Hi, our dealers keep asking for a lightweight six-axis industrial arm on its own pedestal, for small factories that load machines and pack boxes. They sell it under their own labels and service it themselves. So a dealer's fitter has to be able to change any motor on site with hand tools, without stripping the arm, and set it back to zero with no measuring gear. It also has to know its position after a two-week shutdown. We'd build about 300 a year.

It should carry 6 kg, gripper included, counted at the tool face, and reach 1,000 mm from the waist axis to the wrist centre. The tool face is ISO 9409-1-31.5-4-M5. I want at least 280° of sweep at the waist, 130°/s at waist and shoulder, and repeatability within 0.2 mm. The whole thing, pedestal included, stays under 50 kg, and its foot bolts to the 250 mm square steel plate the dealers already use. It runs from our existing 230 V control cabinet, which allows 1,850 W of motors in all. It works indoors in a guarded cell, and it mustn't drip grease on the customer's parts.

Works cost should stay under $6,000 without the cabinet. We're a machining and gear-cutting shop with two fitters, and there's no money for hard production tooling, so please design around that.

---

## What 6 kg at full stretch asks

The worst case is the arm straight out and level. I estimate 7.7 kg for the lower arm with the elbow drive, 5.5 kg for the elbow box, 2.3 kg for the forearm and 1.4 kg for the hand.

- Shoulder: 9.81 × (6 × 1.02 + 1.4 × 0.96 + 2.3 × 0.78 + 5.5 × 0.50 + 7.7 × 0.31) = 141 N m.
- Elbow: 9.81 × (6 × 0.51 + 1.4 × 0.45 + 2.3 × 0.27) = 42 N m.
- Roll and bend, at the worst bend of the hand: the payload gives 59 × 0.123 = 7.3 and 59 × 0.091 = 5.4 N m, and the hand adds the rest.
- Waist: no weight to lift, but about 14 kg m² to swing. The payload alone is 6 × 1.09² = 7.1.

The 1,850 W are shared out to suit: 400 W waist, 750 W shoulder, 400 W elbow and three of 100 W for the wrist.

| Axis | Weight asks, N m | Reduction | Rated / peak, N m |
|---|---|---|---|
| Waist | 0 | cycloidal 119:1 | 115 / 230 |
| Shoulder | 141 | strain wave 120:1 | 215 / 340 |
| Elbow | 42 | strain wave 100:1 | 95 / 120 |
| Roll | 8 | 37/23 × 50 | 18 / 34 |
| Bend | 5.7 | 32/26 × 100 | 18 / 34 |
| Tool | set by the gripper | 27/22 × 50 | 11 / 34 |

At 115 N m the stretched arm reaches 150°/s in 2.62 × 14 / 115 = 0.32 s. The shoulder gear takes 353 N m at peak, so its drive is limited to 340.

## Where the joints and motors go

Reach is split into 70 mm from waist to shoulder, 510 to the elbow and 420 to the wrist centre.

| Choice | Taken | Alternative, and why it loses |
|---|---|---|
| Shoulder support | one cheek, one crossed roller bearing | A fork needs a second bearing in line. One is enough: the waist's 230 N m peak, as tilt, is 2 × 230 / 0.065 = 7.1 kN on the rollers, against 20.9 kN |
| Waist bearing | the pair inside the cycloidal reducer | A component gear needs its own bearing. The reducer takes 740 N m of tilt; the static load is 141 + 22.9 × 9.81 × 0.07 = 157 N m, and under 400 with the shoulder at its peak |
| Wrist motors | behind the elbow | Bend and tool motors at the wrist add 2 × 0.6 × 9.81 × (0.42 + 0.09) = 6 N m at the elbow, as they no longer balance it from behind, and cables that must roll |
| Links | cored castings | Turning the lower link from Ø93 bar starts with 6.8 kg of aluminium and a long bore, which works against the cost aim |

The lower link stands 138 mm to one side of the waist and the shoulder motor lies on the other. The forearm comes back to near the middle, so the elbow box clears the link by 49 mm.

## Three drives through one rolling forearm

The roll motor turns the whole forearm through a hollow reducer with a 19 mm bore. A 16 mm tube for the bend axis runs through that bore, and an 8 mm rod for the tool axis runs in the tube's 9.6 mm bore. Mitre gears turn both drives at the wrist. Axis 6 lies 17 mm beside axis 5, and a 17-to-17 spur pair carries the tool drive across.

Each train ends in a strain wave gear, because that divides the play before it. The roll pair has 0.16 mm of play at the pitch line. At the tool that is 0.16 / 18.5 / 50 × 123 = 0.02 mm.

The price is coupling. Half a turn of roll would bend the wrist by 180 / 100 = 1.8°, so the controller must correct for it.

Each wheel is smaller than the one in front of it. The roll pinion passes the bend wheel with 0.5 mm to spare, and the bend pinion passes the tool wheel by the same. All three pinions fit through the motors' 30 mm pilot bores, so any wrist motor comes out alone.

## Links that can be cast and bolted up

At 300 a year without hard tooling, the housings and links are sand castings: 1 to 1.5° of draft, 2.5 mm of machining stock, and cores held through openings that the machine needs anyway. The lower link's wall is about 4.7 mm at its neck. Stress there is 141,000 / 13,800 = 10 N/mm², and 25 at the drive's peak.

Eight flutes run along each link. They give a ball-ended driver a straight way to the flange screws, so the flanges need not stand out further.

| Pieces | Material | Process |
|---|---|---|
| Pedestal | cast iron | sand cast on its side without cores |
| Base, turntable, links, joint housings | aluminium A356 | sand cast, machined |
| Caps, rings, adapter, tool nose | aluminium 6061-T6 | turned |
| Motor plate, bulkhead, elbow stop | aluminium 6061-T6 | milled |
| Hubs, bearing case, input shaft, bend tube, tool flange | 42CrMo4 | turned |
| Tool rod, cross shaft | hardened shaft steel | ground stock, ends turned |
| Spur gears, geared shafts | 16MnCr5 | hobbed, case-hardened |
| Connection box | steel DC01 | laser-cut, folded |
| Elbow covers, gear lid | aluminium 5052-H32 | laser-cut; covers folded |
| Brackets; flat rings | S355; S235 | laser-cut; cable bracket also folded |

The pedestal doesn't move, so cheap iron costs only lifting weight there. Servos, reducers, mitre gears, bearings and seals are bought. Axes 2 and 3 share one bearing size, and the three wrist motors are alike.

## Cables, stops and memory

The connection box is 102 mm wide and stands on the foot and reaches in between the pedestal's cheeks, so it takes next to no floor space of its own. Power and signal trunks run from it to three junction blocks. Each moving loop is gripped at both ends, so no plug takes a pull. Nothing electric goes beyond the elbow box.

A lithium cell in the box is to keep the encoders' turn counts; its board is drawn, but the cell and its holder aren't in the model yet. Two weeks take 336 h × 0.3 mA = 0.1 Ah.

Polyurethane buffers begin to stop the shoulder and elbow 3° past their limits. At the waist, a sleeved pin meets a steel blade about 1.3° past ±165°. The swinging arm brings ½ × 14 × 2.62² = 48 J, which crushes that sleeve. That stays open: stopping it within the 7 mm wall takes 48 / 0.007 × 0.076 = 520 N m on average, over twice the drive's peak, so the waist needs a longer buffer.

## Building it and changing a motor

1. Base on pedestal, then the turntable with its reducer, then the connection box.
2. Waist motor, shoulder gear, shoulder motor and shoulder housing.
3. Lower link, elbow head, harness, elbow housing and elbow drive.
4. Roll reducer, forearm with its nested shafts, gears, wrist motors and covers.
5. The wrist, built on a bench by the second fitter meanwhile, goes on last.

The elbow motor slides out with its adapter while eight screws keep the gear's outer spline in place. The brakes are in the motors, so the arm must be propped before the shoulder or elbow motor comes off, and the hand before a wrist motor does. For zeroing, a ground pin goes through reamed holes at each joint: 5 mm on axes 1 to 3, 3 mm at the wrist.

## Against the brief

| Target | Verdict |
|---|---|
| 6 kg | met for static weight on every axis; combined peaks to be tested |
| 1,000 mm reach | met: 70 + 510 + 420 |
| Tool face | met: four M5 on 31.5 mm |
| 280° waist sweep | met: 330° |
| 130°/s | met: 151 and 150°/s at 3,000 rpm |
| 0.2 mm repeatability | to be tested |
| Under 50 kg | about 43 kg by estimate, over my 37.5 kg budget; to be weighed |
| 250 mm plate | met on size: foot 222 × 218, and the plate needs four bolt holes at 190 × 186, and the dealers must be asked whether theirs has them or can be drilled; the signal socket overhangs the plate's edge by about 7 mm, in the air |
| 230 V, 1,850 W | met on power: 400 + 750 + 400 + 3 × 100 = 1,850 W; whether the cabinet's drives suit these motors and encoders is to be checked |
| Two-week memory | to be tested: it takes 0.1 Ah, and the cell's capacity is still to be fixed |
| Motor change and zeroing | met in layout; to be tried by a fitter |
| No dripping grease | lip seals, O-rings and gasketed joints; to be tested, once the motor plate's open 10 mm hole behind the tool rod's bearing, which lets grease into the unsealed rear cover, is capped |
| $6,000 | not costed: bought units, castings and shop hours must be priced before release; castings, shared bearings and like wrist motors serve it |
| No hard tooling | met: patterns, core boxes and jigs only |

Weak spots:
- With elbow and waist at peak together, I estimate 120 N m of tilt on the roll reducer's bearing, which takes 124. That's too close for an estimate: it must be worked out from weighed pieces, and the peaks lowered if it comes out higher.
- The roll drive can give 18 N m continuously through a gear rated at 16; the load asks for 8, and the gear allows 26 on average.
- The bend reducer is built to order, and the long shoulder and elbow motors may be too, so their supply needs securing early.
- After a full-speed waist stop, the sleeve is changed and the arm's bearings are inspected; the longer buffer must be drawn before release.
- The shoulder housing's casting must be cut open at the first pour to see whether it feeds soundly.

design.py (build123d, millimetres) builds the pieces and their assembly, and ends with product, the parts list, where each made piece names the folder of its shop programs. Its other words: bodies: what moves as one, the first standing still; joins: how the copies of a body hold; joints: a tree, each at 0 in the pose drawn; couples: gears, screws, belts and cables; cables: drawn only; order: each copy with the way it comes from, and how far; show: about six seconds of the product at work; stands: false if it is held, hung or bolted down; mounted: what a wall, door or bench holds; yearly: how many are made in a year; spec: the ratings, loads, sizes and flows of such a product; drives: what moves each axis; tools: tool points with their payload. Part 1 of 5:

FILE: design.py
"""Lightweight six-axis industrial arm on a pedestal: 6 kg at 1,000 mm.

Axis 1: servo motor and cycloidal reducer. Axes 2 and 3: servo motor, strain wave gear, crossed roller bearing.
Axes 4 to 6: three motors behind the elbow, spur pairs, nested shafts, mitre pairs and a strain wave gear last in each train.
"""
import functools
import math
from bisect import bisect
from itertools import accumulate
from typing import NamedTuple

from build123d import *


# ---------------------------------------------------------------- drawing aids
PX, NX, PY, NY, PZ, NZ = (1, 0, 0), (-1, 0, 0), (0, 1, 0), (0, -1, 0), (0, 0, 1), (0, 0, -1)
UP = (Align.CENTER, Align.CENTER, Align.MIN)
PITCH = {2.5: 0.45, 3: 0.5, 4: 0.7, 5: 0.8, 6: 1, 8: 1.25}
TAP_DRILL = {2.5: 2.05, 3: 2.5, 4: 3.3, 5: 4.2, 6: 5, 8: 6.8}
CLEARANCE = {2.5: 2.9, 3: 3.4, 4: 4.5, 5: 5.5, 6: 6.6, 8: 9, 12: 14}
COUNTERBORE = {3: 6, 4: 8, 5: 10, 6: 13, 8: 15}
DRILL_POINT, JIG_POINT = 0.182, 0.29  # length of a 140 and of a 120 degree point, in diameters
LEAD = 0.5  # lead-in chamfer of seats and spigots
SLIP = 0.02  # play of a spigot or hub, taken off the shaft; where a bought dowel needs it, it is added to the slot or hole
GRIP = 0.01  # interference of a dowel or a bearing's outer ring, taken off its hole; each also stands on a shoulder or floor
SLOT_RUN, SLOT_LEAD = 1, 0.3  # a dowel's slot: how much longer than wide, and its lead-in
NIP = 0.3  # gap left between two clamping pieces, so that they close on the bearing ring between them at any of its widths
FRICTION_SHIM, END_SHIM, RING_SHIM, SEAL_WASHER = 0.2, 0.3, 0.5, 0.5  # thicknesses
ZERO_PIN, WRIST_ZERO_PIN = 5, 3  # at a joint's zero, one ground pin goes in line through reamed holes in both its links
STOCK = 2.5  # machining stock on castings
RAW = STOCK + 0.5  # the same, before the pattern's draft is taken off
DRAFT = 1.5
SLOPE = math.tan(math.radians(DRAFT))
NECK_BLEND, WRIST_BLEND = 4, 8  # where the neck of a housing runs into its barrel


def face(out, x=0, y=0, z=0):
    """A face that looks toward out."""
    return Plane((x, y, z), x_dir=PY if out[0] else PX, z_dir=out)


def ring(circle, count, start=0):
    return [polar(circle / 2, start + k * 360 / count) for k in range(count)]


def polar(r, angle):
    return (r * math.cos(math.radians(angle)), r * math.sin(math.radians(angle)))


def corners(w, h, x=0, y=0):
    return [(x + i * w / 2, y + j * h / 2) for i, j in ((1, 1), (-1, 1), (-1, -1), (1, -1))]


def stepped(steps, side, edge=LEAD, start=0):
    """(r, z) along steps of (diameter, end), with their edges broken; side is 1 outside and -1 in a bore."""
    points, z = [], start
    for k, (d, end) in enumerate(steps):
        for at, way, beside in ((z, 1, steps[k - 1:k] if k else []), (end, -1, steps[k + 1:k + 2])):
            step = side * (d - beside[0][0]) / 2 if beside else 4 * edge
            size = min(edge, step / 3)
            points += [(d / 2 - side * size, at), (d / 2, at + way * size)][::way] if d and step > 0 else [(d / 2, at)]
        z = end
    return points


class Turned(NamedTuple):
    """A lathe piece: (r, z) or (r, z, fillet) outside and inside, and grooves (floor diameter, from, to, mouth diameter)."""
    outer: list
    inner: list = []
    grooves: list = []


class Bore(NamedTuple):
    """Steps of (diameter, depth) into a face. The diameters under seats are H7 and have a lead-in."""
    on: Plane
    steps: list
    seats: tuple = ()


class Holes(NamedTuple):
    """Holes in a face. kind: "tap" (blind), "tap through", "clear", "counterbore" (sink deep), "countersink", "drill", "blind", "ream" or "dowel" (reamed to its floor)."""
    on: Plane
    spots: list
    kind: str
    size: float
    depth: float
    sink: float = 0
    point: float = DRILL_POINT

    def places(self, frame=Location(), down=0):
        return [frame * self.on.location * Pos(x, y, -self.sink - down) for x, y in self.spots]

    def threads(self):
        ends = [(self.on.from_local_coords((x, y, 0)), self.on.from_local_coords((x, y, -self.depth))) for x, y in self.spots]
        return [{"male": False, "d": self.size, "pitch": PITCH[self.size], "from": list(a), "to": list(b)} for a, b in ends]


class Slot(NamedTuple):
    """The slot of a dowel that only clocks a piece. It points to the origin of on, in line with the other dowel or the spigot that locates the piece."""
    on: Plane
    spot: tuple
    width: float
    depth: float

    def mouth(self):
        return Plane(self.on.location * Pos(self.spot) * Rot(0, 0, math.degrees(math.atan2(*self.spot[::-1]))))


def zero_hole(on, r, angle, z, kind, d, depth):
    """A radial hole for the zeroing pin, round the normal of on."""
    return Holes(Plane(on.location * Rot(0, 0, angle) * face(PX, r, 0, z).location), [(0, 0)], kind, d, depth)


def outline(points, on=Plane.XY):
    """A sketch through corners (u, v) or (u, v, radius)."""
    with BuildSketch() as sketch:
        Polygon(*[p[:2] for p in points], align=None)
        for u, v, radius in [p for p in points if len(p) == 3]:
            fillet(sketch.vertices().sort_by_distance((u, v, 0))[0], radius)
    return on * sketch.sketch


def rounded_rectangle(w, h, r, on=Plane.XY):
    with BuildSketch(on) as sketch:
        RectangleRounded(w, h, r)
    return sketch.sketch


def prism(points, on, depth, mode=Mode.ADD, taper=0):
    extrude(outline(points, on), amount=depth, dir=on.z_dir, taper=taper, mode=mode)


def pad(w, h, r, on, height, mode=Mode.ADD, taper=DRAFT):
    extrude(rounded_rectangle(w, h, r, on), amount=height, taper=taper, mode=mode)


def block(x0, x1, y0, y1, z0, z1, mode=Mode.ADD):
    with Locations(((x0 + x1) / 2, (y0 + y1) / 2, (z0 + z1) / 2)):
        Box(abs(x1 - x0), abs(y1 - y0), abs(z1 - z0), mode=mode)


def turn(points, on=Plane.XY, mode=Mode.ADD):
    """Revolves the half section (r, z) about the normal of on."""
    revolve(outline(points, Plane(on.origin, on.x_dir, -on.y_dir)), Axis(on.origin, on.z_dir), mode=mode)


def solid(points):
    """Closes a line of (r, z) along the axis."""
    return [(0, points[0][1])] * bool(points[0][0]) + points + [(0, points[-1][1])] * bool(points[-1][0])


def band(inner, outer, z0, z1):
    return [(inner / 2, z0), (outer / 2, z0), (outer / 2, z1), (inner / 2, z1)]


def lathe(shape):
    turn(shape.outer + shape.inner[::-1] if shape.inner else solid(shape.outer))
    for floor, z0, z1, mouth in shape.grooves:
        turn(band(floor, mouth + (1 if mouth > floor else -1), z0, z1), mode=Mode.SUBTRACT)


def bore(*bores):
    for b in bores:
        points, z = [], 0
        for d, depth in b.steps:
            points += [(d / 2 + LEAD, -z), (d / 2, -z - LEAD)] if d in b.seats else [(d / 2, -z)]
            points.append((d / 2, -depth))
            z = depth
        turn(solid(points), b.on, Mode.SUBTRACT)


def hole_section(h):
    r = h.size / 2
    if h.kind == "tap":
        core, end = TAP_DRILL[h.size], -h.depth - 2 * PITCH[h.size]
        return [(r, 2), (r, -h.depth), (core / 2, -h.depth), (core / 2, end), (0, end - DRILL_POINT * core)]
    if h.kind == "ream":
        return [(r, 2), (r, -h.depth), (pilot := round(h.size - 0.2, 1) / 2, -h.depth), (pilot, -h.depth - 1), (0, -h.depth - 1 - DRILL_POINT * 2 * pilot)]
    if h.kind in ("dowel", "blind"):
        return [(r, 2), (r, -h.depth), (0, -h.depth - h.point * h.size)]
    if h.kind in ("tap through", "drill"):
        return [(r, 2), (r, -h.depth)]
    r, head = CLEARANCE[h.size] / 2, 1.12 * h.size
    mouth = {"clear": [(r, 0)], "countersink": [(head, 0), (r, r - head)]}.get(h.kind) or [(COUNTERBORE[h.size] / 2, 0), (COUNTERBORE[h.size] / 2, -h.sink), (r, -h.sink)]
    return [(mouth[0][0], 0.5 if h.kind == "countersink" else 2)] + mouth[h.kind != "countersink":] + [(r, -h.depth)]


def drill(*patterns):
    for h in patterns:
        tool = revolve(outline(solid(hole_section(h)), Plane.XZ), Axis.Z, mode=Mode.PRIVATE)
        with Locations(*[h.on.location * Pos(x, y) for x, y in h.spots]):
            add(tool, mode=Mode.SUBTRACT)


def dowel_slot(s):
    for width, depth, taper in ((s.width, s.depth, 0), (s.width + 2 * SLOT_LEAD, SLOT_LEAD, 45)):
        with BuildSketch(s.mouth()) as plan:
            SlotCenterToCenter(SLOT_RUN, width)
        extrude(plan.sketch, amount=-depth, taper=taper, mode=Mode.SUBTRACT)


def section(x, y0, y1, z0, z1, n):
    """An oval across X at x; n: 2 an ellipse, 3 full, 6 nearly square. Full ones lean in from their middle by the draft."""
    y, half, mid, edges = (y0 + y1) / 2, (y1 - y0) / 2, (z0 + z1) / 2, []
    for high in (z1 - mid, z0 - mid):
        lean = SLOPE * abs(high) * min(n - 2, 1)
        turns = [k * math.pi / 400 for k in range(401)]
        rise = [abs(math.sin(t)) ** (2 / n) if 0 < k < 400 else 0 for k, t in enumerate(turns)]
        fine = [Vector(x, y + (half - lean * r) * math.copysign(abs(math.cos(t)) ** (2 / n), math.cos(t)), mid + high * r) for t, r in zip(turns, rise)]
        run = [0, *accumulate((b - a).length for a, b in zip(fine, fine[1:]))]
        spots = [(bisect(run, s := run[-1] * k / 12) - 1, s) for k in range(1, 12)]
        points = [fine[0], *(fine[i] + (fine[i + 1] - fine[i]) * ((s - run[i]) / (run[i + 1] - run[i])) for i, s in spots), fine[-1]]
        ways = [Vector(0, -lean, way * high).normalized() * (run[-1] / 12) for way in (1, -1)]
        edges.append(Edge.make_spline(points, ways, parameters=list(range(13)), scale=False))
    return Wire(edges)


def flowing(rows, on=Plane.XY):
    """A smooth solid along the x of on, through rows (x, y0, y1, z0, z1, n)."""
    return Solid.make_loft([on * section(*row) for row in rows])


def bent(line, thickness, radius, on):
    """The section of a bent sheet whose middle runs along line."""
    sides = {1: [], -1: []}
    ways = [(Vector(*b) - Vector(*a)).normalized() for a, b in zip(line, line[1:])]
    for point, before, after in zip(line, ways[:1] + ways, ways + ways[-1:]):
        out = Vector(-before.Y - after.Y, before.X + after.X) / (1 + before.dot(after)) * thickness / 2
        left = before.cross(after).Z
        for side, points in sides.items():
            corner = (point[0] + side * out.X, point[1] + side * out.Y)
            points.append(corner + (radius + thickness * (side * left < 0),) if abs(left) > 1e-6 else corner)
    return outline(sides[1] + sides[-1][::-1], on)


def flank(teeth, module):
    """(radius, half the tooth's angle) from root to tip: a 20 degree involute."""
    pitch = teeth * module / 2
    base, root, tip = pitch * math.cos(math.radians(20)), pitch - 1.25 * module, pitch + module
    involute = lambda r: math.tan(a := math.acos(min(base / r, 1))) - a
    half = math.pi / 2 / teeth - BACKLASH / 2 / pitch + involute(pitch)
    return [(r, math.degrees(half - involute(r))) for r in (root + (tip - root) * k / 4 for k in range(5))]


def toothed(teeth, module):
    """The section of a gear, with a tooth on +x."""
    side, edges = flank(teeth, module), []
    (root, foot), (tip, top) = side[0], side[-1]
    for at in (k * 360 / teeth for k in range(teeth)):
        edges += [Edge.make_spline([Vector(polar(r, at + way * a)) for r, a in side[::-way]]) for way in (-1, 1)]
        edges.append(Edge.make_three_point_arc(*[polar(tip, at + a) for a in (-top, 0, top)]))
        edges.append(Edge.make_three_point_arc(*[polar(root, at + a) for a in (foot, 180 / teeth, 360 / teeth - foot)]))
    return Face(Wire(edges))


ALONG_X, ALONG_Y = face(PX), face(PY)
UPRIGHT = Plane((0, 0, 0), x_dir=PZ, z_dir=NX)  # rows run up z, and are (z, y0, y1, -x1, -x0, n)
SIDE = Plane.XZ  # sketches in x and z; its normal is -y

# ---------------------------------------------------------------- skeleton
PEDESTAL_H = 231
TURNTABLE_Z = 273  # its underside
SHOULDER_X, SHOULDER_Z = -70, 96  # axis 2, from the turntable's underside
LINK_Y = 138  # plane of the lower link
UPPER_ARM = 510  # axis 2 to axis 3
FOREARM_Y = -24  # plane of the forearm
FOREARM = 420  # axis 3 to axis 5
TOOL_Y, TOOL_OFFSET = -82, 17  # axis 6: along axis 5 from the forearm, and beside axis 5
LEAN, DROP, ROLL, BEND = 3.3, 27.6, 3, 30
WAIST_RANGE, FORWARD, BACKWARD, FOLD, STRETCH, ROLL_RANGE, BEND_RANGE, TOOL_RANGE = 165, 120, 70, 65, 95, 180, 120, 360  # the elbow counts from square
OVERRUN = 3  # from the controller's limit to the buffers of axes 2 and 3

# ---------------------------------------------------------------- bought drives
class Servo(NamedTuple):
    frame: float
    body: float
    length: float
    pilot: float
    circle: float
    screw: float
    flange: float
    shaft: float
    reach: float
    cap: tuple = ()  # width and length of a rear cap that is smaller than the body


class Key(NamedTuple):
    """Parallel key DIN 6885 A; its keyway is sunk deep in the shaft, and proud deep in the hub."""
    size: float
    length: float
    sunk: float
    proud: float
    edge: float


class Keyseat(NamedTuple):
    """A closed keyway in a shaft, about z; it lies on -x, turned by angle."""
    key: Key
    shaft: float
    z: float
    angle: float = 0

    def floor(self):
        return Rot(0, 0, self.angle) * Plane((self.key.sunk - self.shaft / 2, 0, self.z), x_dir=PZ, z_dir=NX).location


WAIST_MOTOR = Servo(60, 58, 120, 50, 70, 5, 7, 14, 30, (46, 3))  # 60 mm servo flange: pilot 50, bolt circle 70
SHOULDER_MOTOR = Servo(60, 58, 164, 50, 70, 5, 7, 14, 30, (48, 20))  # a long stack on the same flange
ELBOW_MOTOR = Servo(60, 47, 146, 50, 70, 5, 7, 11, 30)  # a slim, long body on the same flange
WRIST_MOTOR = Servo(40, 40, 90, 30, 46, 4, 5, 8, 25)  # 40 mm servo flange: pilot 30, bolt circle 46
MOTOR_SPOTS = ring(WAIST_MOTOR.circle, 4, 45)
KEYS = {14: Key(5, 20, 3, 2.3, 0.3), 11: Key(4, 16, 2.5, 1.8, 0.2), 8: Key(3, 16, 1.8, 1.4, 0.2)}  # by motor shaft
GEAR_KEY = Key(2, 6, 1.2, 1, 0.15)  # wrist wheels and mitres; their set screws only keep them on their shoulders
PLUG_BACK, PLUG_SPACING, PLUG = 24, 14, (8, 9, 16)  # motor plugs: from the rear end, apart, size

CYCLO_RATIO = 119  # size 110 cycloidal reducer of axis 1; z = 0 is its seat, the motor is above
CYCLO_D, CYCLO_FLANGE, CYCLO_PILOT, CYCLO_PILOT_H, CYCLO_BODY, CYCLO_BODY_H = 110, 30, 90, 9, 90, 36
CYCLO_CARRIER, CYCLO_OUT, CYCLO_CIRCLE, CYCLO_RACES = 72, 40, 100, (-26, 0)
CASE_SPOTS, CARRIER_SPOTS = ring(CYCLO_CIRCLE, 12, 15), ring(50, 8, 22.5)
CASE_HOLES = Holes(face(NZ, z=-CYCLO_FLANGE), CASE_SPOTS, "clear", 5, CYCLO_FLANGE)
CARRIER_TAPS = Holes(face(NZ, z=-CYCLO_OUT), CARRIER_SPOTS, "tap", 8, 12)
INPUT_HUB, SEAL_SEAT, SEAL_AT = 22, 32, 18  # input gear's hub, and its lip seal below the motor's face
INPUT_SCREW = Holes(face(PX, INPUT_HUB / 2, 0, -11.5), [(0, 0)], "tap through", 4, 5)


class CupSet(NamedTuple):
    """Strain wave component set; z = 0 is the circular spline's seat, the cup hangs below."""
    ratio: int
    d: float
    width: float
    circle: float
    count: int
    screw: float
    cup: float
    hang: float
    boss: float
    boss_h: float
    boss_bore: float
    boss_circle: float
    boss_count: int
    boss_screw: float
    hub: float
    hub_h: float  # negative: the wave generator goes in hub first, so that its set screws can be reached
    shaft: float
    set_screw: float = 0


SHOULDER_GEAR = CupSet(120, 110, 14, 100, 12, 5, 82, 23.8, 52, 6.6, 26, 40, 8, 5, 28, 6.2, 14)  # size 32
ELBOW_GEAR = CupSet(100, 85, 10, 75, 12, 4, 63, 21.8, 40, 5.3, 20, 30, 8, 4, 25.1, -5.2, 11, 4)  # size 25
TOOL_GEAR = CupSet(50, 60, 6.5, 54, 12, 3, 43, 21.4, 27.2, 3.6, 11, 19, 6, 3, 18.8, -4.6, 8, 3)  # size 17
SPLINE_TURN = 180 / SHOULDER_GEAR.count
SPLINE_TAPS = Holes(face(NZ), ring(SHOULDER_GEAR.circle, 3, SPLINE_TURN), "tap through", SHOULDER_GEAR.screw, SHOULDER_GEAR.width)  # the size 32 spline's three threads, between its screw holes

HOLLOW_RATIO = 50  # size 17 hollow strain wave unit of axis 4, on its own crossed roller bearing; z = 0 is its seat, the output is above
HOLLOW_OD = 84  # flange diameter
HOLLOW_FT = 7  # flange thickness
HOLLOW_PCD = 74  # flange bolt circle
HOLLOW_N = 12  # flange screws
HOLLOW_HOLE = 3.5  # flange screw holes
HOLLOW_BODY = 64  # body diameter below and above the flange, h7 below
HOLLOW_DEPTH = 28.5  # body below the seat
HOLLOW_OUTZ = 20  # output face above the seat
HOLLOW_L = 56.5  # length of the hollow shaft, which is the length over all
HOLLOW_BORE = 19  # free bore for the nested shafts
HOLLOW_SHAFT = 24  # shaft diameter at the output
HOLLOW_OUTD = 54  # output face diameter
HOLLOW_OPCD = 40  # output bolt circle
HOLLOW_ON = 12  # output threads
HOLLOW_OM = 3  # output thread
HOLLOW_IND = 32  # input end diameter, h7
HOLLOW_IPCD = 25.5  # input bolt circle
HOLLOW_IM = 3  # input threads, six, for a pulley or rotor
HOLLOW_TURN, HOLLOW_SEAL, HOLLOW_END_Z = 15, HOLLOW_SHAFT + 5, HOLLOW_L - HOLLOW_OUTZ - 1  # its screws straddle the housing's centre lines
HOLLOW_SPOTS = ring(HOLLOW_PCD, HOLLOW_N, HOLLOW_TURN)
HOLLOW_OUTPUT_TAPS = Holes(face(PZ, z=HOLLOW_OUTZ), ring(HOLLOW_OPCD, HOLLOW_ON), "tap", HOLLOW_OM, 4.5)
HOLLOW_INPUT_TAPS = Holes(face(NZ, z=-HOLLOW_END_Z), ring(HOLLOW_IPCD, 6), "tap", HOLLOW_IM, 4.5)

FLAT_RATIO = 100  # flat hollow strain wave unit of axis 5, built to order round a size 17 gear; z = 0 is its input side
UNIT_D, UNIT_FLANGE, UNIT_BODY, UNIT_BODY_H, UNIT_OUTPUT, UNIT_H = 68, 14, 52, 26, 41, 29  # its crossed rollers are those of the catalogue's size 17 cup unit: 42.5 pitch circle, 5.3 kN
UNIT_SHAFT, UNIT_BORE, UNIT_STUB, UNIT_COLLAR = 20, 15, 11, (24, 0.5)
UNIT_KEY = Keyseat(GEAR_KEY, UNIT_SHAFT, -6)
UNIT_SPOTS, OUTPUT_SPOTS = ring(60, 6, 30), ring(29, 6, 30)
UNIT_HOLES = Holes(face(PZ, z=UNIT_FLANGE), UNIT_SPOTS, "counterbore", 3, UNIT_FLANGE, 4)
OUTPUT_TAPS = Holes(face(PZ, z=UNIT_H), OUTPUT_SPOTS, "tap", 4, 7)
UNIT_ZERO_Z = 23.5
UNIT_ZERO = zero_hole(Plane.XY, UNIT_BODY / 2, 90, UNIT_ZERO_Z, "dowel", WRIST_ZERO_PIN, 3)


class Mitre(NamedTuple):
    """Stock mitre gear with a finished bore and keyway; its apex is the origin, its hub ends at z = mount."""
    teeth: int
    module: float
    width: float
    mount: float
    hub: float
    bore: float

    def web(self):
        return round(self.teeth * self.module / 2 - (self.width - self.module) * math.sqrt(0.5), 1)

    def screw(self):
        back = (self.teeth / 2 + 0.9) * self.module
        return Holes(face(PX, self.hub / 2, 0, round((back + self.mount) / 2, 1)), [(0, 0)], "tap through", 3, (self.hub - self.bore) / 2 + 1)


TUBE_MITRE, UNIT_MITRE, SMALL_MITRE = Mitre(36, 1, 5, 28, 23, 15), Mitre(36, 1, 5, 26, 28, UNIT_SHAFT), Mitre(20, 0.8, 3.5, 14, 14, 6)
MITRE_KEY_Z, MITRE_SHIM = 10, 1  # from the apex of a small mitre; the shim behind it is chosen for its backlash
BEARINGS = {"684": (4, 9, 4), "686": (6, 13, 5), "698": (8, 19, 6), "6805": (25, 37, 7), "6902": (15, 28, 7)}
SMALL_SEAT = BEARINGS["686"][1] - GRIP
ARM_ROLLER, TOOL_ROLLER = (50, 80, 13), (20, 36, 8)  # crossed roller bearings of axes 2 and 3, and of axis 6
SHOULDER_BUFFER, ELBOW_BUFFER = (30, 30), (20, 20)  # diameter, length: squeezed by a third, they take the 40 and 11 J of the stretched, loaded arm at full speed
BUFFER_PLATE, BUFFER_STUD, BUFFER_TIP = 2, (6, 10), 0.8  # each is a cone, bonded to a steel plate, and screws in by its stud
BUFFER_TAP = Holes(Plane.XY, [(0, 0)], "tap", BUFFER_STUD[0], BUFFER_STUD[1] + 1.5)
CLINCH = {3: (4.2, 6.3, 1.5), 4: (5.4, 7.9, 2)}  # self-clinching nuts: hole, body, height


class Splitter(NamedTuple):
    """A potted branch point of the harness, held by two screws; sockets are (plug, x, z) in its +y face."""
    length: float
    width: float
    height: float
    corner: float
    screws: float
    sockets: tuple = ()

    def socket(self, k):
        _, x, z = self.sockets[k]
        return Plane((x, self.width / 2, z), x_dir=NX, z_dir=PY)

    def spots(self, x=0, y=0):
        return [(x + side * self.screws / 2, y) for side in (-1, 1)]


class Clamp(NamedTuple):
    """A split cable clamp in tiers, drawn shut by two screws; its ways are (diameter, x, z) and run along y."""
    length: float
    width: float
    height: float
    screws: float
    sink: float
    ways: tuple

    def holes(self):
        return Holes(face(PZ, z=self.height), [(side * self.screws / 2, 0) for side in (-1, 1)], "counterbore", 3, self.height, self.sink)


TRUNK_CLAMP = Clamp(40, 14, 30, 30, 4, ((12, 4.5, 8), (8, -7, 8), (10, -5, 22), (7, 6, 22)))  # the waist loop's power and signal trunks, then the shoulder loop's
LOOP_CLAMP = Clamp(24, 14, 24, 16, 3, ((8, 0, 9), (6, 0, 17)))  # one at each end of the elbow loop
TRUNK_PLUG, ARM_PLUG, SIGNAL_PLUG, PLUG_IN, PLUG_OUT, BARB = (40, 10), (24, 10), (18, 7), 7, 11, 0.4  # keyed, latching plugs of the harness
TRUNK_SPLITTER = Splitter(44, 26, 36, 1, 24, ((TRUNK_PLUG, 0, 6.5), (SIGNAL_PLUG, -11, 17.5), (ARM_PLUG, 8, 28.5), (SIGNAL_PLUG, 11, 17.5)))
HEAD_SPLITTER = Splitter(94, 28, 27, 2, 54, ((ARM_PLUG, 44, 9.5), (SIGNAL_PLUG, 48, 20.5)))  # a saddle, with its sockets in a tower at one side
SADDLE_X, SADDLE_LOW, SADDLE_R, SADDLE_SEAT, SADDLE_SPIGOT = 13, 17, ELBOW_GEAR.d / 2 + 1.5, 7, (24, 10)  # the elbow drive slides in and out over its hollow; the trunks leave by its spigot
SADDLE_HOLES = Holes(face(PZ, z=HEAD_SPLITTER.height), HEAD_SPLITTER.spots(), "counterbore", 3, HEAD_SPLITTER.height, HEAD_SPLITTER.height - SADDLE_SEAT)
BOX_SPLITTER = Splitter(36, 26, 14, 3, 28)

# ---------------------------------------------------------------- pedestal, base, connection box
FOOT_X, FOOT_L, FOOT_W, FOOT_H, CORNER_R = 16, 222, 218, 16, 16
FOOT_RECESS = Bore(face(NZ, FOOT_X), [(244, 2)])  # it leaves four corner pads
TOP_W, TOP_H = 172, 14
WEB_X, WEB = -42, 12  # the web lies on the parting
CHEEK_IN, CHEEK_OUT = 55, 67
CHEEK = [(-63, 5), (74, 5), (74, 29, 4), (-12, 101, 25), (-12, 180, 22), (57, 201, 8), (62, 222), (-63, 222)]
PEDESTAL_DRAFT, PEDESTAL_ROOTS = 1.1, (4, 2)  # cheeks and web blend into the foot and the top
PEDESTAL_SLOPE = math.tan(math.radians(PEDESTAL_DRAFT))
ANCHORS = Holes(face(NZ), corners(190, 186, FOOT_X), "clear", 12, FOOT_H + 1)
BASE_SPOTS, DOWEL_SPOTS = corners(140, 140), [(-76, 58), (76, -58)]
BASE_TAPS = Holes(face(PZ, z=PEDESTAL_H), BASE_SPOTS, "tap through", 8, TOP_H + 2)
BASE_DOWELS = Holes(face(PZ, z=PEDESTAL_H), DOWEL_SPOTS, "dowel", 6 - GRIP, 8)
HEAD_ROOM = Bore(face(PZ, z=PEDESTAL_H), [(68, TOP_H + 2)])  # the way to the carrier screws

BOX_X, BOX_L, BOX_W, BOX_H = 84, 94, 102, 104  # connection box
JUNCTION = Pos(BOX_X, 0, FOOT_H - (BOX_X - WEB_X) * PEDESTAL_SLOPE) * Rot(0, PEDESTAL_DRAFT, 0)  # it leans with the foot's draft
SHEET, BEND_R = 1.5, 1.5
BOX_SPOTS = corners(60, 66, -4)
BOX_TAPS = Holes(Plane(JUNCTION), BOX_SPOTS, "tap through", 5, FOOT_H - 1)
BOX_FLOOR = Holes(face(PZ, z=SHEET), BOX_SPOTS, "clear", 5, SHEET)
SITE_EARTH = BOX_TAPS._replace(spots=[(-60, 85)])  # takes the cell's bonding lead
BOARD_L, BOARD_W, BOARD_T, STANDOFF_H = 60, 52, 1.6, 8  # encoder battery board
BOARD_PLUG, CELL_Y, HOLDER_HOLES = (14, 16), -6, 16.95
BOARD_SPOTS = corners(BOARD_L - 8, BOARD_W - 8)
STANDOFF_HOLES = Holes(face(PZ, z=SHEET), BOARD_SPOTS, "drill", 4.2, SHEET)
BOX_REAR, BOX_FAR = face(PX, BOX_L / 2), face(PY, y=BOX_W / 2)
HOOD_LIP, HOOD_SCREW_Z = 14, BOX_H - 8.5
HOOD_SCREWS = [Holes(BOX_REAR, [(y, HOOD_SCREW_Z) for y in (-30, 30)], "clear", 4, SHEET), Holes(BOX_FAR, [(x, -HOOD_SCREW_Z) for x in (-28, 28)], "clear", 4, SHEET)]
SIGNAL_HOLE = Holes(BOX_REAR, [(-8, 36)], "drill", 25.2, SHEET)  # M23 socket
POWER_HOLE = Holes(BOX_FAR, [(18, -46)], "drill", 42, SHEET)  # high enough for its plug to pass over an anchor stud
POWER_FLANGE, POWER_FLANGE_T, POWER_BACK, POWER_SHELL, POWER_PITCH = 50.8, 3.2, 12, 41.2, 39.7  # MIL-DTL-5015 box receptacle, shell 28
BOOT_L, BOOT_BORE, BOOT_WALL, BOOT_OUTLET = 25, 39, 2.5, 16  # stretched over the shell, it keeps fingers off the socket's contacts while the cell is changed
POWER_NUTS = Holes(BOX_FAR, corners(POWER_PITCH, POWER_PITCH, *POWER_HOLE.spots[0]), "drill", CLINCH[3][0], SHEET)
GLAND_HOLES = Holes(BOX_FAR, [(-29, -77), (-29, -50)], "drill", 20.2, SHEET)
GLAND_BORE = 12
EARTH_HOLE = Holes(BOX_REAR, [(-28, 66)], "drill", 4, SHEET)

BASE_FEET, BASE_H, BASE_FOOT = 5, 16, 36
RING_IN, RING_OUT, RING_H = 54, 60.5, 39
BASE_RIB = [(55, 12), (90, 12), (88, 17), (55, 25)]
BASE_BLOCK_H = 22
STOP_R, STOP_ANGLE, STOP_GRIP = 76, -45, 0.03  # waist stop: a sleeved pin under the turntable meets a blade in the base
STOP_D, STOP_L, STOP_SUNK, STOP_SLEEVE = 12, 45, 28, (26, 16)
BLADE_BOSS, BLADE_BOSS_H, BLADE_SHANK, BLADE_D, BLADE_T, BLADE_COLLAR, BLADE_GRIP = 30, 24, 20, 26, 10, 2, 0.05
BUTTRESS_L, BUTTRESS_W, BUTTRESS_R = 44, 36, 3  # it backs the blade's boss along the pin's way, above and below the plate, and runs into the ring
BLADE_TOP = TURNTABLE_Z - PEDESTAL_H - 1
BLADE_SEAT = Bore(face(PZ, *polar(STOP_R, STOP_ANGLE), BLADE_BOSS_H), [(BLADE_D + 0.5, BLADE_COLLAR), (BLADE_SHANK - BLADE_GRIP, BLADE_BOSS_H + 0.5)], (BLADE_SHANK - BLADE_GRIP,))
STOP_BLADE = Turned(stepped([(BLADE_SHANK, BLADE_BOSS_H - BLADE_COLLAR), (BLADE_D, BLADE_TOP)], 1, start=1))
CARRIER_SEAT = 11
BASE_UNDER = 3  # face under the heads of the carrier screws
BASE_BORE = Bore(face(PZ, z=CARRIER_SEAT + 3), [(CYCLO_CARRIER, 3), (24, CARRIER_SEAT + 0.5)], (CYCLO_CARRIER,))
BASE_RECESS = Bore(face(NZ), [(96, BASE_UNDER)])
BASE_WALL, BASE_WELL = Bore(face(PZ, z=RING_H), [(CYCLO_D + 2, RING_H - BASE_H - 1)]), Bore(face(PZ, z=BASE_H + 1), [(CYCLO_D + 2, BASE_H - CARRIER_SEAT - 2)])
BASE_SCREWS = Holes(face(PZ, z=BASE_H), BASE_SPOTS, "counterbore", 8, BASE_H, 8.5)
BASE_CARRIER = Holes(face(NZ, z=BASE_UNDER), CARRIER_SPOTS, "clear", 8, CARRIER_SEAT - BASE_UNDER)
BASE_PIN_SPOTS = [(x, -y) for x, y in DOWEL_SPOTS]
BASE_PIN, BASE_SLOT = Holes(face(NZ), BASE_PIN_SPOTS[:1], "ream", 6, 8), Slot(face(NZ), BASE_PIN_SPOTS[1], 6 + SLIP, 8)  # one dowel locates the base, the other clocks it
WAIST_ZERO_AT = (66, 0)
BASE_ZERO = Holes(face(PZ, z=BASE_BLOCK_H + 2), [WAIST_ZERO_AT], "dowel", ZERO_PIN, 10)

# ---------------------------------------------------------------- turntable
DISC = [(73.4, -STOCK), (73, 14, 6), (58, 14.5, 3), (56, 24, 6), (0, 25)]
WAIST_SEAT, MOTOR_PAD_Z = 9, 49
PAD_W, TAIL_X, TAIL_Y = 60, -10, 58  # the motor's pad, and its tail under the cable bracket
MOTOR_PAD_Y, BOSS_Y, CHEEK_Y0, CHEEK_Y1, BOSS_R, CHEEK_R = 6, 24, 48, 89.5, 39, 59
SHOULDER_SEAT = 64  # of the circular spline
INPUT_BEARING_Y = SHOULDER_SEAT - SHOULDER_GEAR.hub_h - BEARINGS["6805"][2]
KEEPER_Y, KEEPER_BORE, KEEPER_D, KEEPER_T = SHOULDER_SEAT - SHOULDER_GEAR.hub_h, 34, 58, 2  # it holds the input bearing in
STRUT = [(-STOCK, 0, 58, 10, 68, 2.3), (17, 16, 72, 10, 92, 3), (37, 32, 82, 12, 108, 4), (57, 44, 86, 14, 120, 5), (77, 49, 87, 15, 126, 6), (96, 50, 86, 17, 127, 6)]
STRUT_POCKET = [(-110, 68, 3), (-92, 34, 20), (-72, 15, 3), (-60, 15, 3), (-60, 68, 3)]
AXIS_2 = face(PY, SHOULDER_X, 0, SHOULDER_Z)
WAIST_BORE = Bore(face(NZ), [(CYCLO_D + 1, WAIST_SEAT), (CYCLO_PILOT, WAIST_SEAT + CYCLO_PILOT_H + 1), (SEAL_SEAT, MOTOR_PAD_Z - SEAL_AT)], (CYCLO_PILOT, SEAL_SEAT))
WAIST_PILOT = Bore(face(PZ, z=MOTOR_PAD_Z), [(WAIST_MOTOR.pilot, 3.5), (28, SEAL_AT)], (WAIST_MOTOR.pilot,))
SHOULDER_BORE = Bore(AXIS_2.offset(CHEEK_Y1), [(d, CHEEK_Y1 - y) for d, y in ((SHOULDER_GEAR.d, SHOULDER_SEAT), (SHOULDER_GEAR.cup + 4, SHOULDER_SEAT - 2), (KEEPER_D + 2, KEEPER_Y), (BEARINGS["6805"][1], INPUT_BEARING_Y),
                                                                            (SEAL_SEAT + 3, MOTOR_PAD_Y + SEAL_AT + 9), (SEAL_SEAT, MOTOR_PAD_Y + SEAL_AT))], (SHOULDER_GEAR.d, BEARINGS["6805"][1], SEAL_SEAT))
SHOULDER_PILOT = WAIST_PILOT._replace(on=face(NY, SHOULDER_X, MOTOR_PAD_Y, SHOULDER_Z))
WAIST_CASE_TAPS = Holes(face(NZ, z=WAIST_SEAT), CASE_SPOTS, "tap", 5, 11.2)
SHOULDER_CASE_TAPS = WAIST_CASE_TAPS._replace(on=AXIS_2.offset(SHOULDER_SEAT))
KEEPER_TAPS = Holes(AXIS_2.offset(KEEPER_Y), ring(49, 3), "tap", 4, 7.5)
KEEPER_HOLES = Holes(face(PZ, z=KEEPER_T), KEEPER_TAPS.spots, "clear", 4, KEEPER_T)
WAIST_MOTOR_TAPS = Holes(WAIST_PILOT.on, MOTOR_SPOTS, "tap", 5, 10)
SHOULDER_MOTOR_TAPS = WAIST_MOTOR_TAPS._replace(on=SHOULDER_PILOT.on)
STOP_BOSS, STOP_AT = (26, 33), polar(STOP_R, STOP_ANGLE + 180)
WAIST_STOP = Holes(face(NZ, *STOP_AT), [(0, 0)], "dowel", STOP_D - STOP_GRIP, STOP_SUNK)
# Shoulder stops: two posts behind the strut carry a buffer each, in the open. Going forward an ear of the shoulder housing meets one, going back its neck meets the other
EAR_ANGLE, STRIKE_R, STRIKE_Y, FLANK = 48, 72, 110, (49, 55)  # the ear's face from the link's axis; where the buffer meets it; x and z where the other meets the neck
POST_Y, POST_TIP = 56, 16  # their root, and their end beyond the buffer's middle
AT_LIMIT = [Pos(SHOULDER_X, 0, SHOULDER_Z) * Rot(0, angle, 0) for angle in (-FORWARD - OVERRUN - EAR_ANGLE, BACKWARD + OVERRUN)]
POST_SEATS = [AT_LIMIT[0] * Pos(-SHOULDER_BUFFER[1], STRIKE_Y, STRIKE_R) * Rot(0, 90, 0), AT_LIMIT[1] * Pos(FLANK[0] + SHOULDER_BUFFER[1], LINK_Y, FLANK[1]) * Rot(0, -90, 0)]
POSTS = [[(18, 0), (-14, 0), (-12, -9), (3, -29), (26, -13)], [(17, 0), (-17, 0), (-17, -24), (9, -30)]]  # sections at their ends: across the seat, and out of it
POST_TAPS = [BUFFER_TAP._replace(on=Plane(seat * Rot(-DRAFT, 0, 0))) for seat in POST_SEATS]
SHOULDER_ZERO_AT = (63, 97)  # angle and y: through the first post, with the link upright
TURNTABLE_ZEROS = Holes(face(PZ, z=DISC[2][1]), [WAIST_ZERO_AT], "ream", ZERO_PIN, DISC[2][1] + 1), zero_hole(AXIS_2, 91.5, *SHOULDER_ZERO_AT, "ream", ZERO_PIN, 32)
EARTH_ANGLE, TERMINAL_T, TERMINAL_L, WASHER_T = 52, 0.8, 16, 0.8  # earth points, and the serrated washers that bond each cover through its coat
EARTH_SEAT = Bore(face(PZ, *polar(66, EARTH_ANGLE), 16), [(12, 3)])
TURNTABLE_EARTH = Holes(EARTH_SEAT.on.offset(-3), [(0, 0)], "tap", 4, 8)
TAIL_AT = (12, 45)
BRACKET_TAPS = Holes(WAIST_PILOT.on, TRUNK_SPLITTER.spots(*TAIL_AT), "tap", 3, 8)
BRACKET_T, BRACKET_Y, BRACKET_NOTCH = 3, (6, 57), (32, 33)  # a saddle for the hoses of the user's tool
BRACKET_ROOT = (50, 70)  # widened behind the motor, as far as this x and y
BRACKET_ARM, ARM_BEND_Y, ARM_DIP, CLAMP_ALONG = (26, 66), 76, 25, 64  # an arm between these x dips from this y, and takes the trunks under the link and out over the base's corners
ARM_BEND = Plane(Pos(0, ARM_BEND_Y, MOTOR_PAD_Z + BRACKET_T / 2) * Rot(-ARM_DIP, 0, 0))
ARM_LEG = [(BRACKET_ARM[0], 5), (BRACKET_ROOT[0], 5), (BRACKET_ROOT[0], 10), (BRACKET_ARM[1], 44), (BRACKET_ARM[1], CLAMP_ALONG + 9), (BRACKET_ARM[0], CLAMP_ALONG + 9)]
TRUNK_CLAMP_TAPS = Holes(Plane(ARM_BEND.location * Pos(sum(BRACKET_ARM) / 2, CLAMP_ALONG, BRACKET_T / 2)), TRUNK_CLAMP.holes().spots, "tap through", 3, BRACKET_T)
BRACKET = [(TAIL_X + 1, MOTOR_PAD_Z + BRACKET_T / 2), (57, MOTOR_PAD_Z + BRACKET_T / 2), (65, 37), (78, 37), (83, 19), (101.5, -4), (101.5, 27), (116, 27), (141, 8), (141, -2)]  # its step and last leg are long enough to lie on the die
BRACKET_HOLES = BRACKET_TAPS._replace(on=BRACKET_TAPS.on.offset(BRACKET_T), kind="clear", depth=BRACKET_T)

# ---------------------------------------------------------------- shoulder gear; the z of its turned pieces is the arm's y
SPLINE_END = SHOULDER_SEAT + SHOULDER_GEAR.width
CUP_END_Y = SPLINE_END + SHOULDER_GEAR.hang
DISC_Y, DISC_D, DISC_T = CUP_END_Y + FRICTION_SHIM, 60, 4  # the disc between cup and hub holds the bearing's inner ring
BEARING_Y0 = DISC_Y + DISC_T
BEARING_Y1 = BEARING_Y0 + ARM_ROLLER[2]
INPUT_Y, INPUT_END, END_WASHER = MOTOR_PAD_Y + 8, SPLINE_END - 0.5, (5.5, 18, 2)
INPUT_FLOOR, INPUT_RELIEF = MOTOR_PAD_Y + SHOULDER_MOTOR.reach + 6, 7
INPUT_SHAFT = Turned(stepped([(INPUT_HUB, MOTOR_PAD_Y + SEAL_AT + 10), (SHOULDER_GEAR.hub, INPUT_BEARING_Y), (BEARINGS["6805"][0], KEEPER_Y - NIP), (SHOULDER_GEAR.shaft, INPUT_END)], 1, start=INPUT_Y),
                     stepped([(SHOULDER_MOTOR.shaft, INPUT_FLOOR), (0, INPUT_END)], -1, start=INPUT_Y), [(20, INPUT_FLOOR - INPUT_RELIEF, INPUT_FLOOR, SHOULDER_MOTOR.shaft)])  # the keyway runs out in the groove
INPUT_KEY = Keyseat(KEYS[SHOULDER_GEAR.shaft]._replace(length=16), SHOULDER_GEAR.shaft, (KEEPER_Y + SPLINE_END) / 2)
INPUT_TAP = Holes(face(PZ, z=INPUT_END), [(0, 0)], "tap", 5, 12)
SHOULDER_CUP_SPOTS = ring(SHOULDER_GEAR.boss_circle, SHOULDER_GEAR.boss_count)
BIG_RING_BORE, BIG_RING_D, BIG_RING_T = 27, 54, 3
BIG_RING_HOLES = Holes(face(PZ, z=BIG_RING_T), SHOULDER_CUP_SPOTS, "clear", SHOULDER_GEAR.boss_screw, BIG_RING_T)
CLAMP_DISC = Turned(stepped([(DISC_D, BEARING_Y0)], 1, 0.3, DISC_Y), stepped([(SHOULDER_GEAR.boss_bore, BEARING_Y0)], -1, 0.3, DISC_Y))
DISC_HOLES = BIG_RING_HOLES._replace(on=face(PZ, z=BEARING_Y0), depth=DISC_T)
CARRIER_Y, SHOULDER_HUB_D, SHOULDER_HUB_Y = 135.5, 68, CUP_END_Y - 5
SHOULDER_HUB = Turned(stepped([(SHOULDER_GEAR.boss_bore - SLIP, BEARING_Y0 + FRICTION_SHIM), (ARM_ROLLER[0], BEARING_Y1 + RING_SHIM), (SHOULDER_HUB_D - SLIP, CARRIER_Y)], 1, start=SHOULDER_HUB_Y),
                      stepped([(0, BEARING_Y0 + 4), (30, CARRIER_Y)], -1, start=SHOULDER_HUB_Y))
SHOULDER_HUB_TAPS = [Holes(face(NZ, z=BEARING_Y0 + FRICTION_SHIM), SHOULDER_CUP_SPOTS, "tap", SHOULDER_GEAR.boss_screw, 12.2), Holes(face(PZ, z=CARRIER_Y), CARRIER_SPOTS, "tap", 8, 11.9)]
BEARING_CASE_D, CASE_FLANGE_T, CASE_END, ROLLER_LIP = 99, 6, BEARING_Y1 + 1, 70
CASE_PLAY = 0.08  # of the case's pilot in the cheek; the gear centres it as it is turned by hand, before the screws are tightened
BEARING_CASE = Turned(stepped([(SHOULDER_GEAR.d - CASE_PLAY, SPLINE_END + CASE_FLANGE_T), (BEARING_CASE_D, CASE_END)], 1, start=SPLINE_END),
                      stepped([(SHOULDER_GEAR.cup + 4, DISC_Y + 0.5), (ROLLER_LIP, BEARING_Y0), (ARM_ROLLER[1], CASE_END)], -1, start=SPLINE_END))
BEARING_CASE_HOLES = Holes(face(PZ, z=CASE_END), CASE_SPOTS, "counterbore", 5, CASE_END - SPLINE_END, CASE_END - SPLINE_END - CASE_FLANGE_T)
SPLINE_HOLES = BEARING_CASE_HOLES._replace(spots=ring(SHOULDER_GEAR.circle, 3))  # three screws keep the circular spline in mesh with the cup while both go over the wave generator
OUTER_CLAMP_R, OUTER_CLAMP_T, SHOULDER_SEAL = 44.5, 6, (SHOULDER_HUB_D, 78, 4)  # the retainer clamps the outer ring and carries the seal
OUTER_CLAMP_FACE = CASE_END + NIP + OUTER_CLAMP_T
SHOULDER_RETAINER = Turned(stepped([(ARM_ROLLER[1] - SLIP, CASE_END + NIP), (BEARING_CASE_D, OUTER_CLAMP_FACE)], 1, 0.3, BEARING_Y1),
                           stepped([(ROLLER_LIP, OUTER_CLAMP_FACE - SHOULDER_SEAL[2]), (SHOULDER_SEAL[1], OUTER_CLAMP_FACE)], -1, 0.3, BEARING_Y1))
SHOULDER_RETAINER_HOLES = Holes(face(PZ, z=OUTER_CLAMP_FACE), [polar(OUTER_CLAMP_R, a) for a in range(0, 360, 30) if a % 120], "countersink", 4, OUTER_CLAMP_T)
BEARING_CASE_TAPS = Holes(BEARING_CASE_HOLES.on, SHOULDER_RETAINER_HOLES.spots, "tap", 4, 7.5)

# ---------------------------------------------------------------- lower arm: shoulder housing, link, elbow head
HOUSING_R, HOUSING_Y0, HOUSING_Y1, HOUSING_TOP = 55, CHEEK_Y1 + 1, 183, 83  # the skirt runs 1 clear of the cheek, and 1.5 of the case screws sunk in it
HOUSING_WALL, SKIRT_D, SKIRT_Y = 10, BEARING_CASE_D + 2, 128
HOUSING_NECK = [(0, 95, 179, -54, 54, 4), (17, 95, 181, -53.3, 53.3, 3.6), (34, 94.5, 182, -50.5, 50.5, 3), (51, 93, 183.5, -47.5, 47.5, 2.3), (68, 91.5, 184.5, -46.5, 46.5, 2), (HOUSING_TOP + RAW, 91.5, 184.5, -46.5, 46.5, 2)]
HOUSING_ROOM = [(10, 118, 170, -44, 44, 3), (29, 116, 172, -43, 43, 2.6), (48, 109, 173, -39, 39, 2.2), (67, 104.5, 171.5, -33.5, 33.5, 2), (86, 104.5, 171.5, -33.5, 33.5, 2)]
LINK_L, LINK_FLANGE, LINK_FLANGE_T, LINK_FILLET, LINK_SPIGOT, SPIGOT_H = 359, 93, 8, 2, 72, 5
LINK_NECK, LINK_BELLY, LINK_ROOM = 34, 46.3, (29, 33.5)
FLUTES, FLUTE_R, LINK_FLUTE, LINK_CIRCLE = 8, 8, 38, 83  # the flutes give a ball-ended driver its way to the flange screws
LINK_SPOTS, LINK_PIN_SPOT = ring(LINK_CIRCLE, FLUTES), ring(LINK_CIRCLE, 1, 180 / FLUTES)
LINK_HOLES = [Holes(on, LINK_SPOTS, "clear", 5, LINK_FLANGE_T) for on in (face(PZ, z=LINK_FLANGE_T), face(NZ, z=LINK_L - LINK_FLANGE_T))]
LINK_PINS = [h._replace(spots=LINK_PIN_SPOT, kind="ream") for h in LINK_HOLES]  # a dowel clocks each end
HOUSING_FRONT = Bore(face(NY, y=HOUSING_Y0), [(SKIRT_D, SKIRT_Y - HOUSING_Y0), (SHOULDER_HUB_D, CARRIER_Y - HOUSING_Y0)], (SHOULDER_HUB_D,))
HOUSING_BACK = Bore(face(PY, y=HOUSING_Y1 + 2), [(84, 5), (66, 13), (64, HOUSING_Y1 + 2 - CARRIER_Y - HOUSING_WALL)], (66,))
HOUSING_SEAT = Bore(face(PZ, 0, LINK_Y, HOUSING_TOP), [(LINK_SPIGOT, SPIGOT_H + 1)], (LINK_SPIGOT,))
HOUSING_TAPS, HOUSING_DOWEL = Holes(HOUSING_SEAT.on, LINK_SPOTS, "tap", 5, 13.5), Holes(HOUSING_SEAT.on, LINK_PIN_SPOT, "ream", 5 - GRIP, 7)
HOUSING_CARRIER = Holes(face(PY, y=CARRIER_Y + HOUSING_WALL), CARRIER_SPOTS, "clear", 8, HOUSING_WALL)

HOUSING_ZERO = zero_hole(ALONG_Y, HOUSING_R, *SHOULDER_ZERO_AT, "ream", ZERO_PIN, 5.5)
COVER_SPOTS = ring(75, 6)
HOUSING_COVER_TAPS = Holes(face(PY, y=HOUSING_Y1 - 3), COVER_SPOTS, "tap through", 3, 9)
HOUSING_EAR = [(-60.5, 103, 118, 50.5, 58.5, 2), (-56, 98, 123.5, 43, 63.5, 2), (-46, 95.5, 131, 33, 72, 2), (-29, 94.8, 140, 27, 79, 2), (-6, 94.3, 146, 25, 81, 2)]  # a swelling of the neck, flat underneath
SPLIT_GLAND, SPLIT_GLAND_IN, SPLIT_GLAND_OUT, SPLIT_GLAND_GRIP = (32, 25, 36), 10, 28, 12  # M32 thread, bore, across flats; its insert grips the shoulder loop on the axis
GLAND_WAYS = [(4, -4), (-5.5, -4)]  # x and z of the power and signal trunks
SHOULDER_COVER = Turned(stepped([(66 - 5 * SLIP, 3), (83.6, 6)], 1), stepped([(58, 4), (SPLIT_GLAND[0] + 0.3, 6)], -1))
SHOULDER_COVER_HOLES = Holes(face(PZ, z=6), COVER_SPOTS, "countersink", 3, 3)

HEAD_R, HEAD_Y0, HEAD_Y1 = 51, 73, 126
HEAD_FOOT = HOUSING_TOP + LINK_L - UPPER_ARM
HEAD_NECK = [(HEAD_FOOT - RAW, 91.5, 184.5, -46.5, 46.5, 2), (-56, 91, 184, -46.5, 46.5, 2), (-42, 88, 171, -47, 47, 2.2), (-28, 84, 146, -48, 48, 2.8), (-14, 81, 126, -49.3, 49.3, 3.3), (0, 80, 114, -49.5, 49.5, 3.5)]
ROLLER_Y, SPLINE_Y, ADAPTER_T = 74, 114, 10
SHELF_Z, SPLITTER_Y = -50, 142
HEAD_FRONT = Bore(face(NY, y=HEAD_Y0), [(ARM_ROLLER[1], ROLLER_Y + ARM_ROLLER[2] - HEAD_Y0), (68, SPLINE_Y - HEAD_Y0)], (ARM_ROLLER[1],))
HEAD_BACK = Bore(face(PY, y=HEAD_Y1 + 4), [(94, 4), (ELBOW_GEAR.d, HEAD_Y1 + 4 - SPLINE_Y)], (ELBOW_GEAR.d,))
HEAD_SEAT = Bore(face(NZ, 0, LINK_Y, HEAD_FOOT), HOUSING_SEAT.steps, HOUSING_SEAT.seats)
HEAD_TAPS, HEAD_DOWEL = HOUSING_TAPS._replace(on=HEAD_SEAT.on, depth=9.2), HOUSING_DOWEL._replace(on=HEAD_SEAT.on)
STOP_MIDDLE = (FOLD - STRETCH) / 2  # of the elbow stop, opposite the middle of the lug's way
RETAINER_SPOTS, SPLINE_SPOTS = [polar(45, STOP_MIDDLE + a) for a in range(60, 301, 48)], ring(ELBOW_GEAR.circle, ELBOW_GEAR.count)  # the stop's screws make up the eight
HEAD_RETAINER_TAPS = Holes(HEAD_FRONT.on, RETAINER_SPOTS, "tap", 3, 8)
HEAD_SPLINE_TAPS = Holes(face(PY, y=SPLINE_Y), SPLINE_SPOTS, "tap", 4, 11)
HEAD_ROOF = face(NZ, 0, SPLITTER_Y, SHELF_Z - 8)
HEAD_CABLE_WAY = Holes(face(PZ, 0, SPLITTER_Y, SHELF_Z), [(0, 0)], "drill", 25, 10)  # the plugs of the harness pass
HEAD_SPLITTER_TAPS = Holes(face(PZ, 0, SPLITTER_Y, SHELF_Z), HEAD_SPLITTER.spots(), "tap", 3, 5.8)
HEAD_EARTH = Holes(HEAD_CABLE_WAY.on, [(-14, 21)], "tap through", 4, 10.5)
LOOP_BRACKET = [(-4, 15), (-4, 29), (22, 29), (38, 54), (38, 72), (66, 72), (66, 54), (46, 15)]  # it holds the elbow loop's clamp behind the plugs, beside the drive's way
LOOP_BRACKET_HOLES = Holes(face(PZ, z=BRACKET_T), [(2, 23), (17, 20)], "clear", 4, BRACKET_T)
LOOP_BRACKET_TAPS = Holes(face(PZ, 52, 63, BRACKET_T), LOOP_CLAMP.holes().spots, "tap through", 3, BRACKET_T)
HEAD_BRACKET_TAPS = HEAD_EARTH._replace(spots=LOOP_BRACKET_HOLES.spots)
LIFT_SEAT = Bore(face(PZ, 0, 95, HEAD_R + 1), [(20, 2.5)])  # for an M8 eye bolt, over the centre of mass; plugged in service
LIFT_TAP = Holes(LIFT_SEAT.on.offset(-2.5), [(0, 0)], "tap through", 8, 16)
RETAINER_T = 5
RETAINER_L = RETAINER_T + ROLLER_Y - HEAD_Y0 + NIP
RETAINER = Turned([(HEAD_R, 0, 3), *stepped([(2 * HEAD_R, RETAINER_T), (ARM_ROLLER[1] - SLIP, RETAINER_L)], 1, 0.3)[2:]], stepped([(70, RETAINER_L)], -1))
RETAINER_HOLES = Holes(face(NZ), RETAINER_SPOTS, "countersink", 3, RETAINER_T)
LUG_W, LUG_R, LUG_Y = 26, 56, (69, 90)  # elbow stop: the elbow housing's lug meets a buffer on either end of a block on the elbow head
BUFFER_R, BUFFER_H, BLOCK_H, BLOCK_SINK = 45, 12, 23, 8
BLOCK_R, BLOCK_IN, BLOCK_OUT, BLOCK_BACK, BLOCK_END = 45.5, 35, 55, 50, 16  # its screws' circle; its hollow and back from the axis; length of its back; thickness behind a buffer
BLOCK_REACH, BLOCK_SEAT = 180 - (FOLD + STRETCH) / 2 - OVERRUN, LUG_W / 2 + ELBOW_BUFFER[1]  # from its middle to the lug as that meets a buffer; from the lug's middle to the buffer's seat
BLOCK_TAPS = [BUFFER_TAP._replace(on=Plane(Rot(0, 0, side * BLOCK_REACH) * face((0, side, 0), BUFFER_R, -side * BLOCK_SEAT, BUFFER_H).location)) for side in (1, -1)]
BLOCK_SCREWS, BLOCK_DOWELS = (-18, 18), (-36, 36)  # angles from its middle
BLOCK_HOLES = Holes(face(PZ, z=BLOCK_H), [polar(BLOCK_R, a) for a in BLOCK_SCREWS], "counterbore", 6, BLOCK_H, BLOCK_SINK)
BLOCK_PINS = Holes(BLOCK_HOLES.on, [polar(BLOCK_R, a) for a in BLOCK_DOWELS], "ream", 6 + SLIP, BLOCK_H + 0.5)
BLOCK_ZERO = zero_hole(Plane.XY, BLOCK_OUT, 0, BUFFER_H, "ream", ZERO_PIN, BLOCK_OUT - BLOCK_IN + 0.5)
RETAINER_STOPS = Holes(face(NZ), [polar(BLOCK_R, STOP_MIDDLE + a) for a in BLOCK_SCREWS], "clear", 6, RETAINER_T)
RETAINER_PINS = Holes(face(NZ), [polar(BLOCK_R, STOP_MIDDLE + a) for a in BLOCK_DOWELS], "ream", 6 + SLIP, RETAINER_T + 0.5)
HEAD_STOP_TAPS, HEAD_STOP_DOWELS = Holes(HEAD_FRONT.on, RETAINER_STOPS.spots, "tap", 6, 12), Holes(HEAD_FRONT.on, RETAINER_PINS.spots, "ream", 6 - GRIP, 10)
BARREL_PILOT = 3
ELBOW_SEAL, SLEEVE_L = (60, 70, 4), 7  # its lip runs on a hardened, ground sleeve, clamped between the barrel's shoulder and the inner ring
SEAL_SLEEVE = Turned(stepped([(ELBOW_SEAL[0], SLEEVE_L)], 1), stepped([(ARM_ROLLER[0], SLEEVE_L)], -1, 0.3))
HUB_Y = ROLLER_Y + BARREL_PILOT + NIP
HUB_L = SPLINE_Y - ELBOW_GEAR.hang - FRICTION_SHIM - HUB_Y
ELBOW_HUB = Turned(stepped([(ARM_ROLLER[0], ROLLER_Y + ARM_ROLLER[2] - HUB_Y), (60, HUB_L), (ELBOW_GEAR.boss_bore - SLIP, HUB_L + 4)], 1))
ELBOW_SPOTS, ELBOW_CUP_SPOTS = ring(38, 8, 22.5), ring(ELBOW_GEAR.boss_circle, ELBOW_GEAR.boss_count)
HUB_TAPS = [Holes(face(NZ), spots, "tap through", size, HUB_L) for spots, size in ((ELBOW_SPOTS, 6), (ELBOW_CUP_SPOTS, ELBOW_GEAR.boss_screw))]
CUP_RING_BORE, CUP_RING_D, CUP_RING_T = 18, 42, 2.5
CUP_RING_HOLES = Holes(face(PZ, z=CUP_RING_T), ELBOW_CUP_SPOTS, "clear", ELBOW_GEAR.boss_screw, CUP_RING_T)
ADAPTER = Turned(stepped([(ELBOW_GEAR.d - SLIP, ADAPTER_T)], 1, 0.3), stepped([(ELBOW_MOTOR.pilot, ADAPTER_T)], -1))
ADAPTER_HOLES = Holes(face(PZ, z=ADAPTER_T), SPLINE_SPOTS[::3], "counterbore", 4, ADAPTER_T, 4.5)  # four screws go through the adapter; eight hold the spline while the motor is off
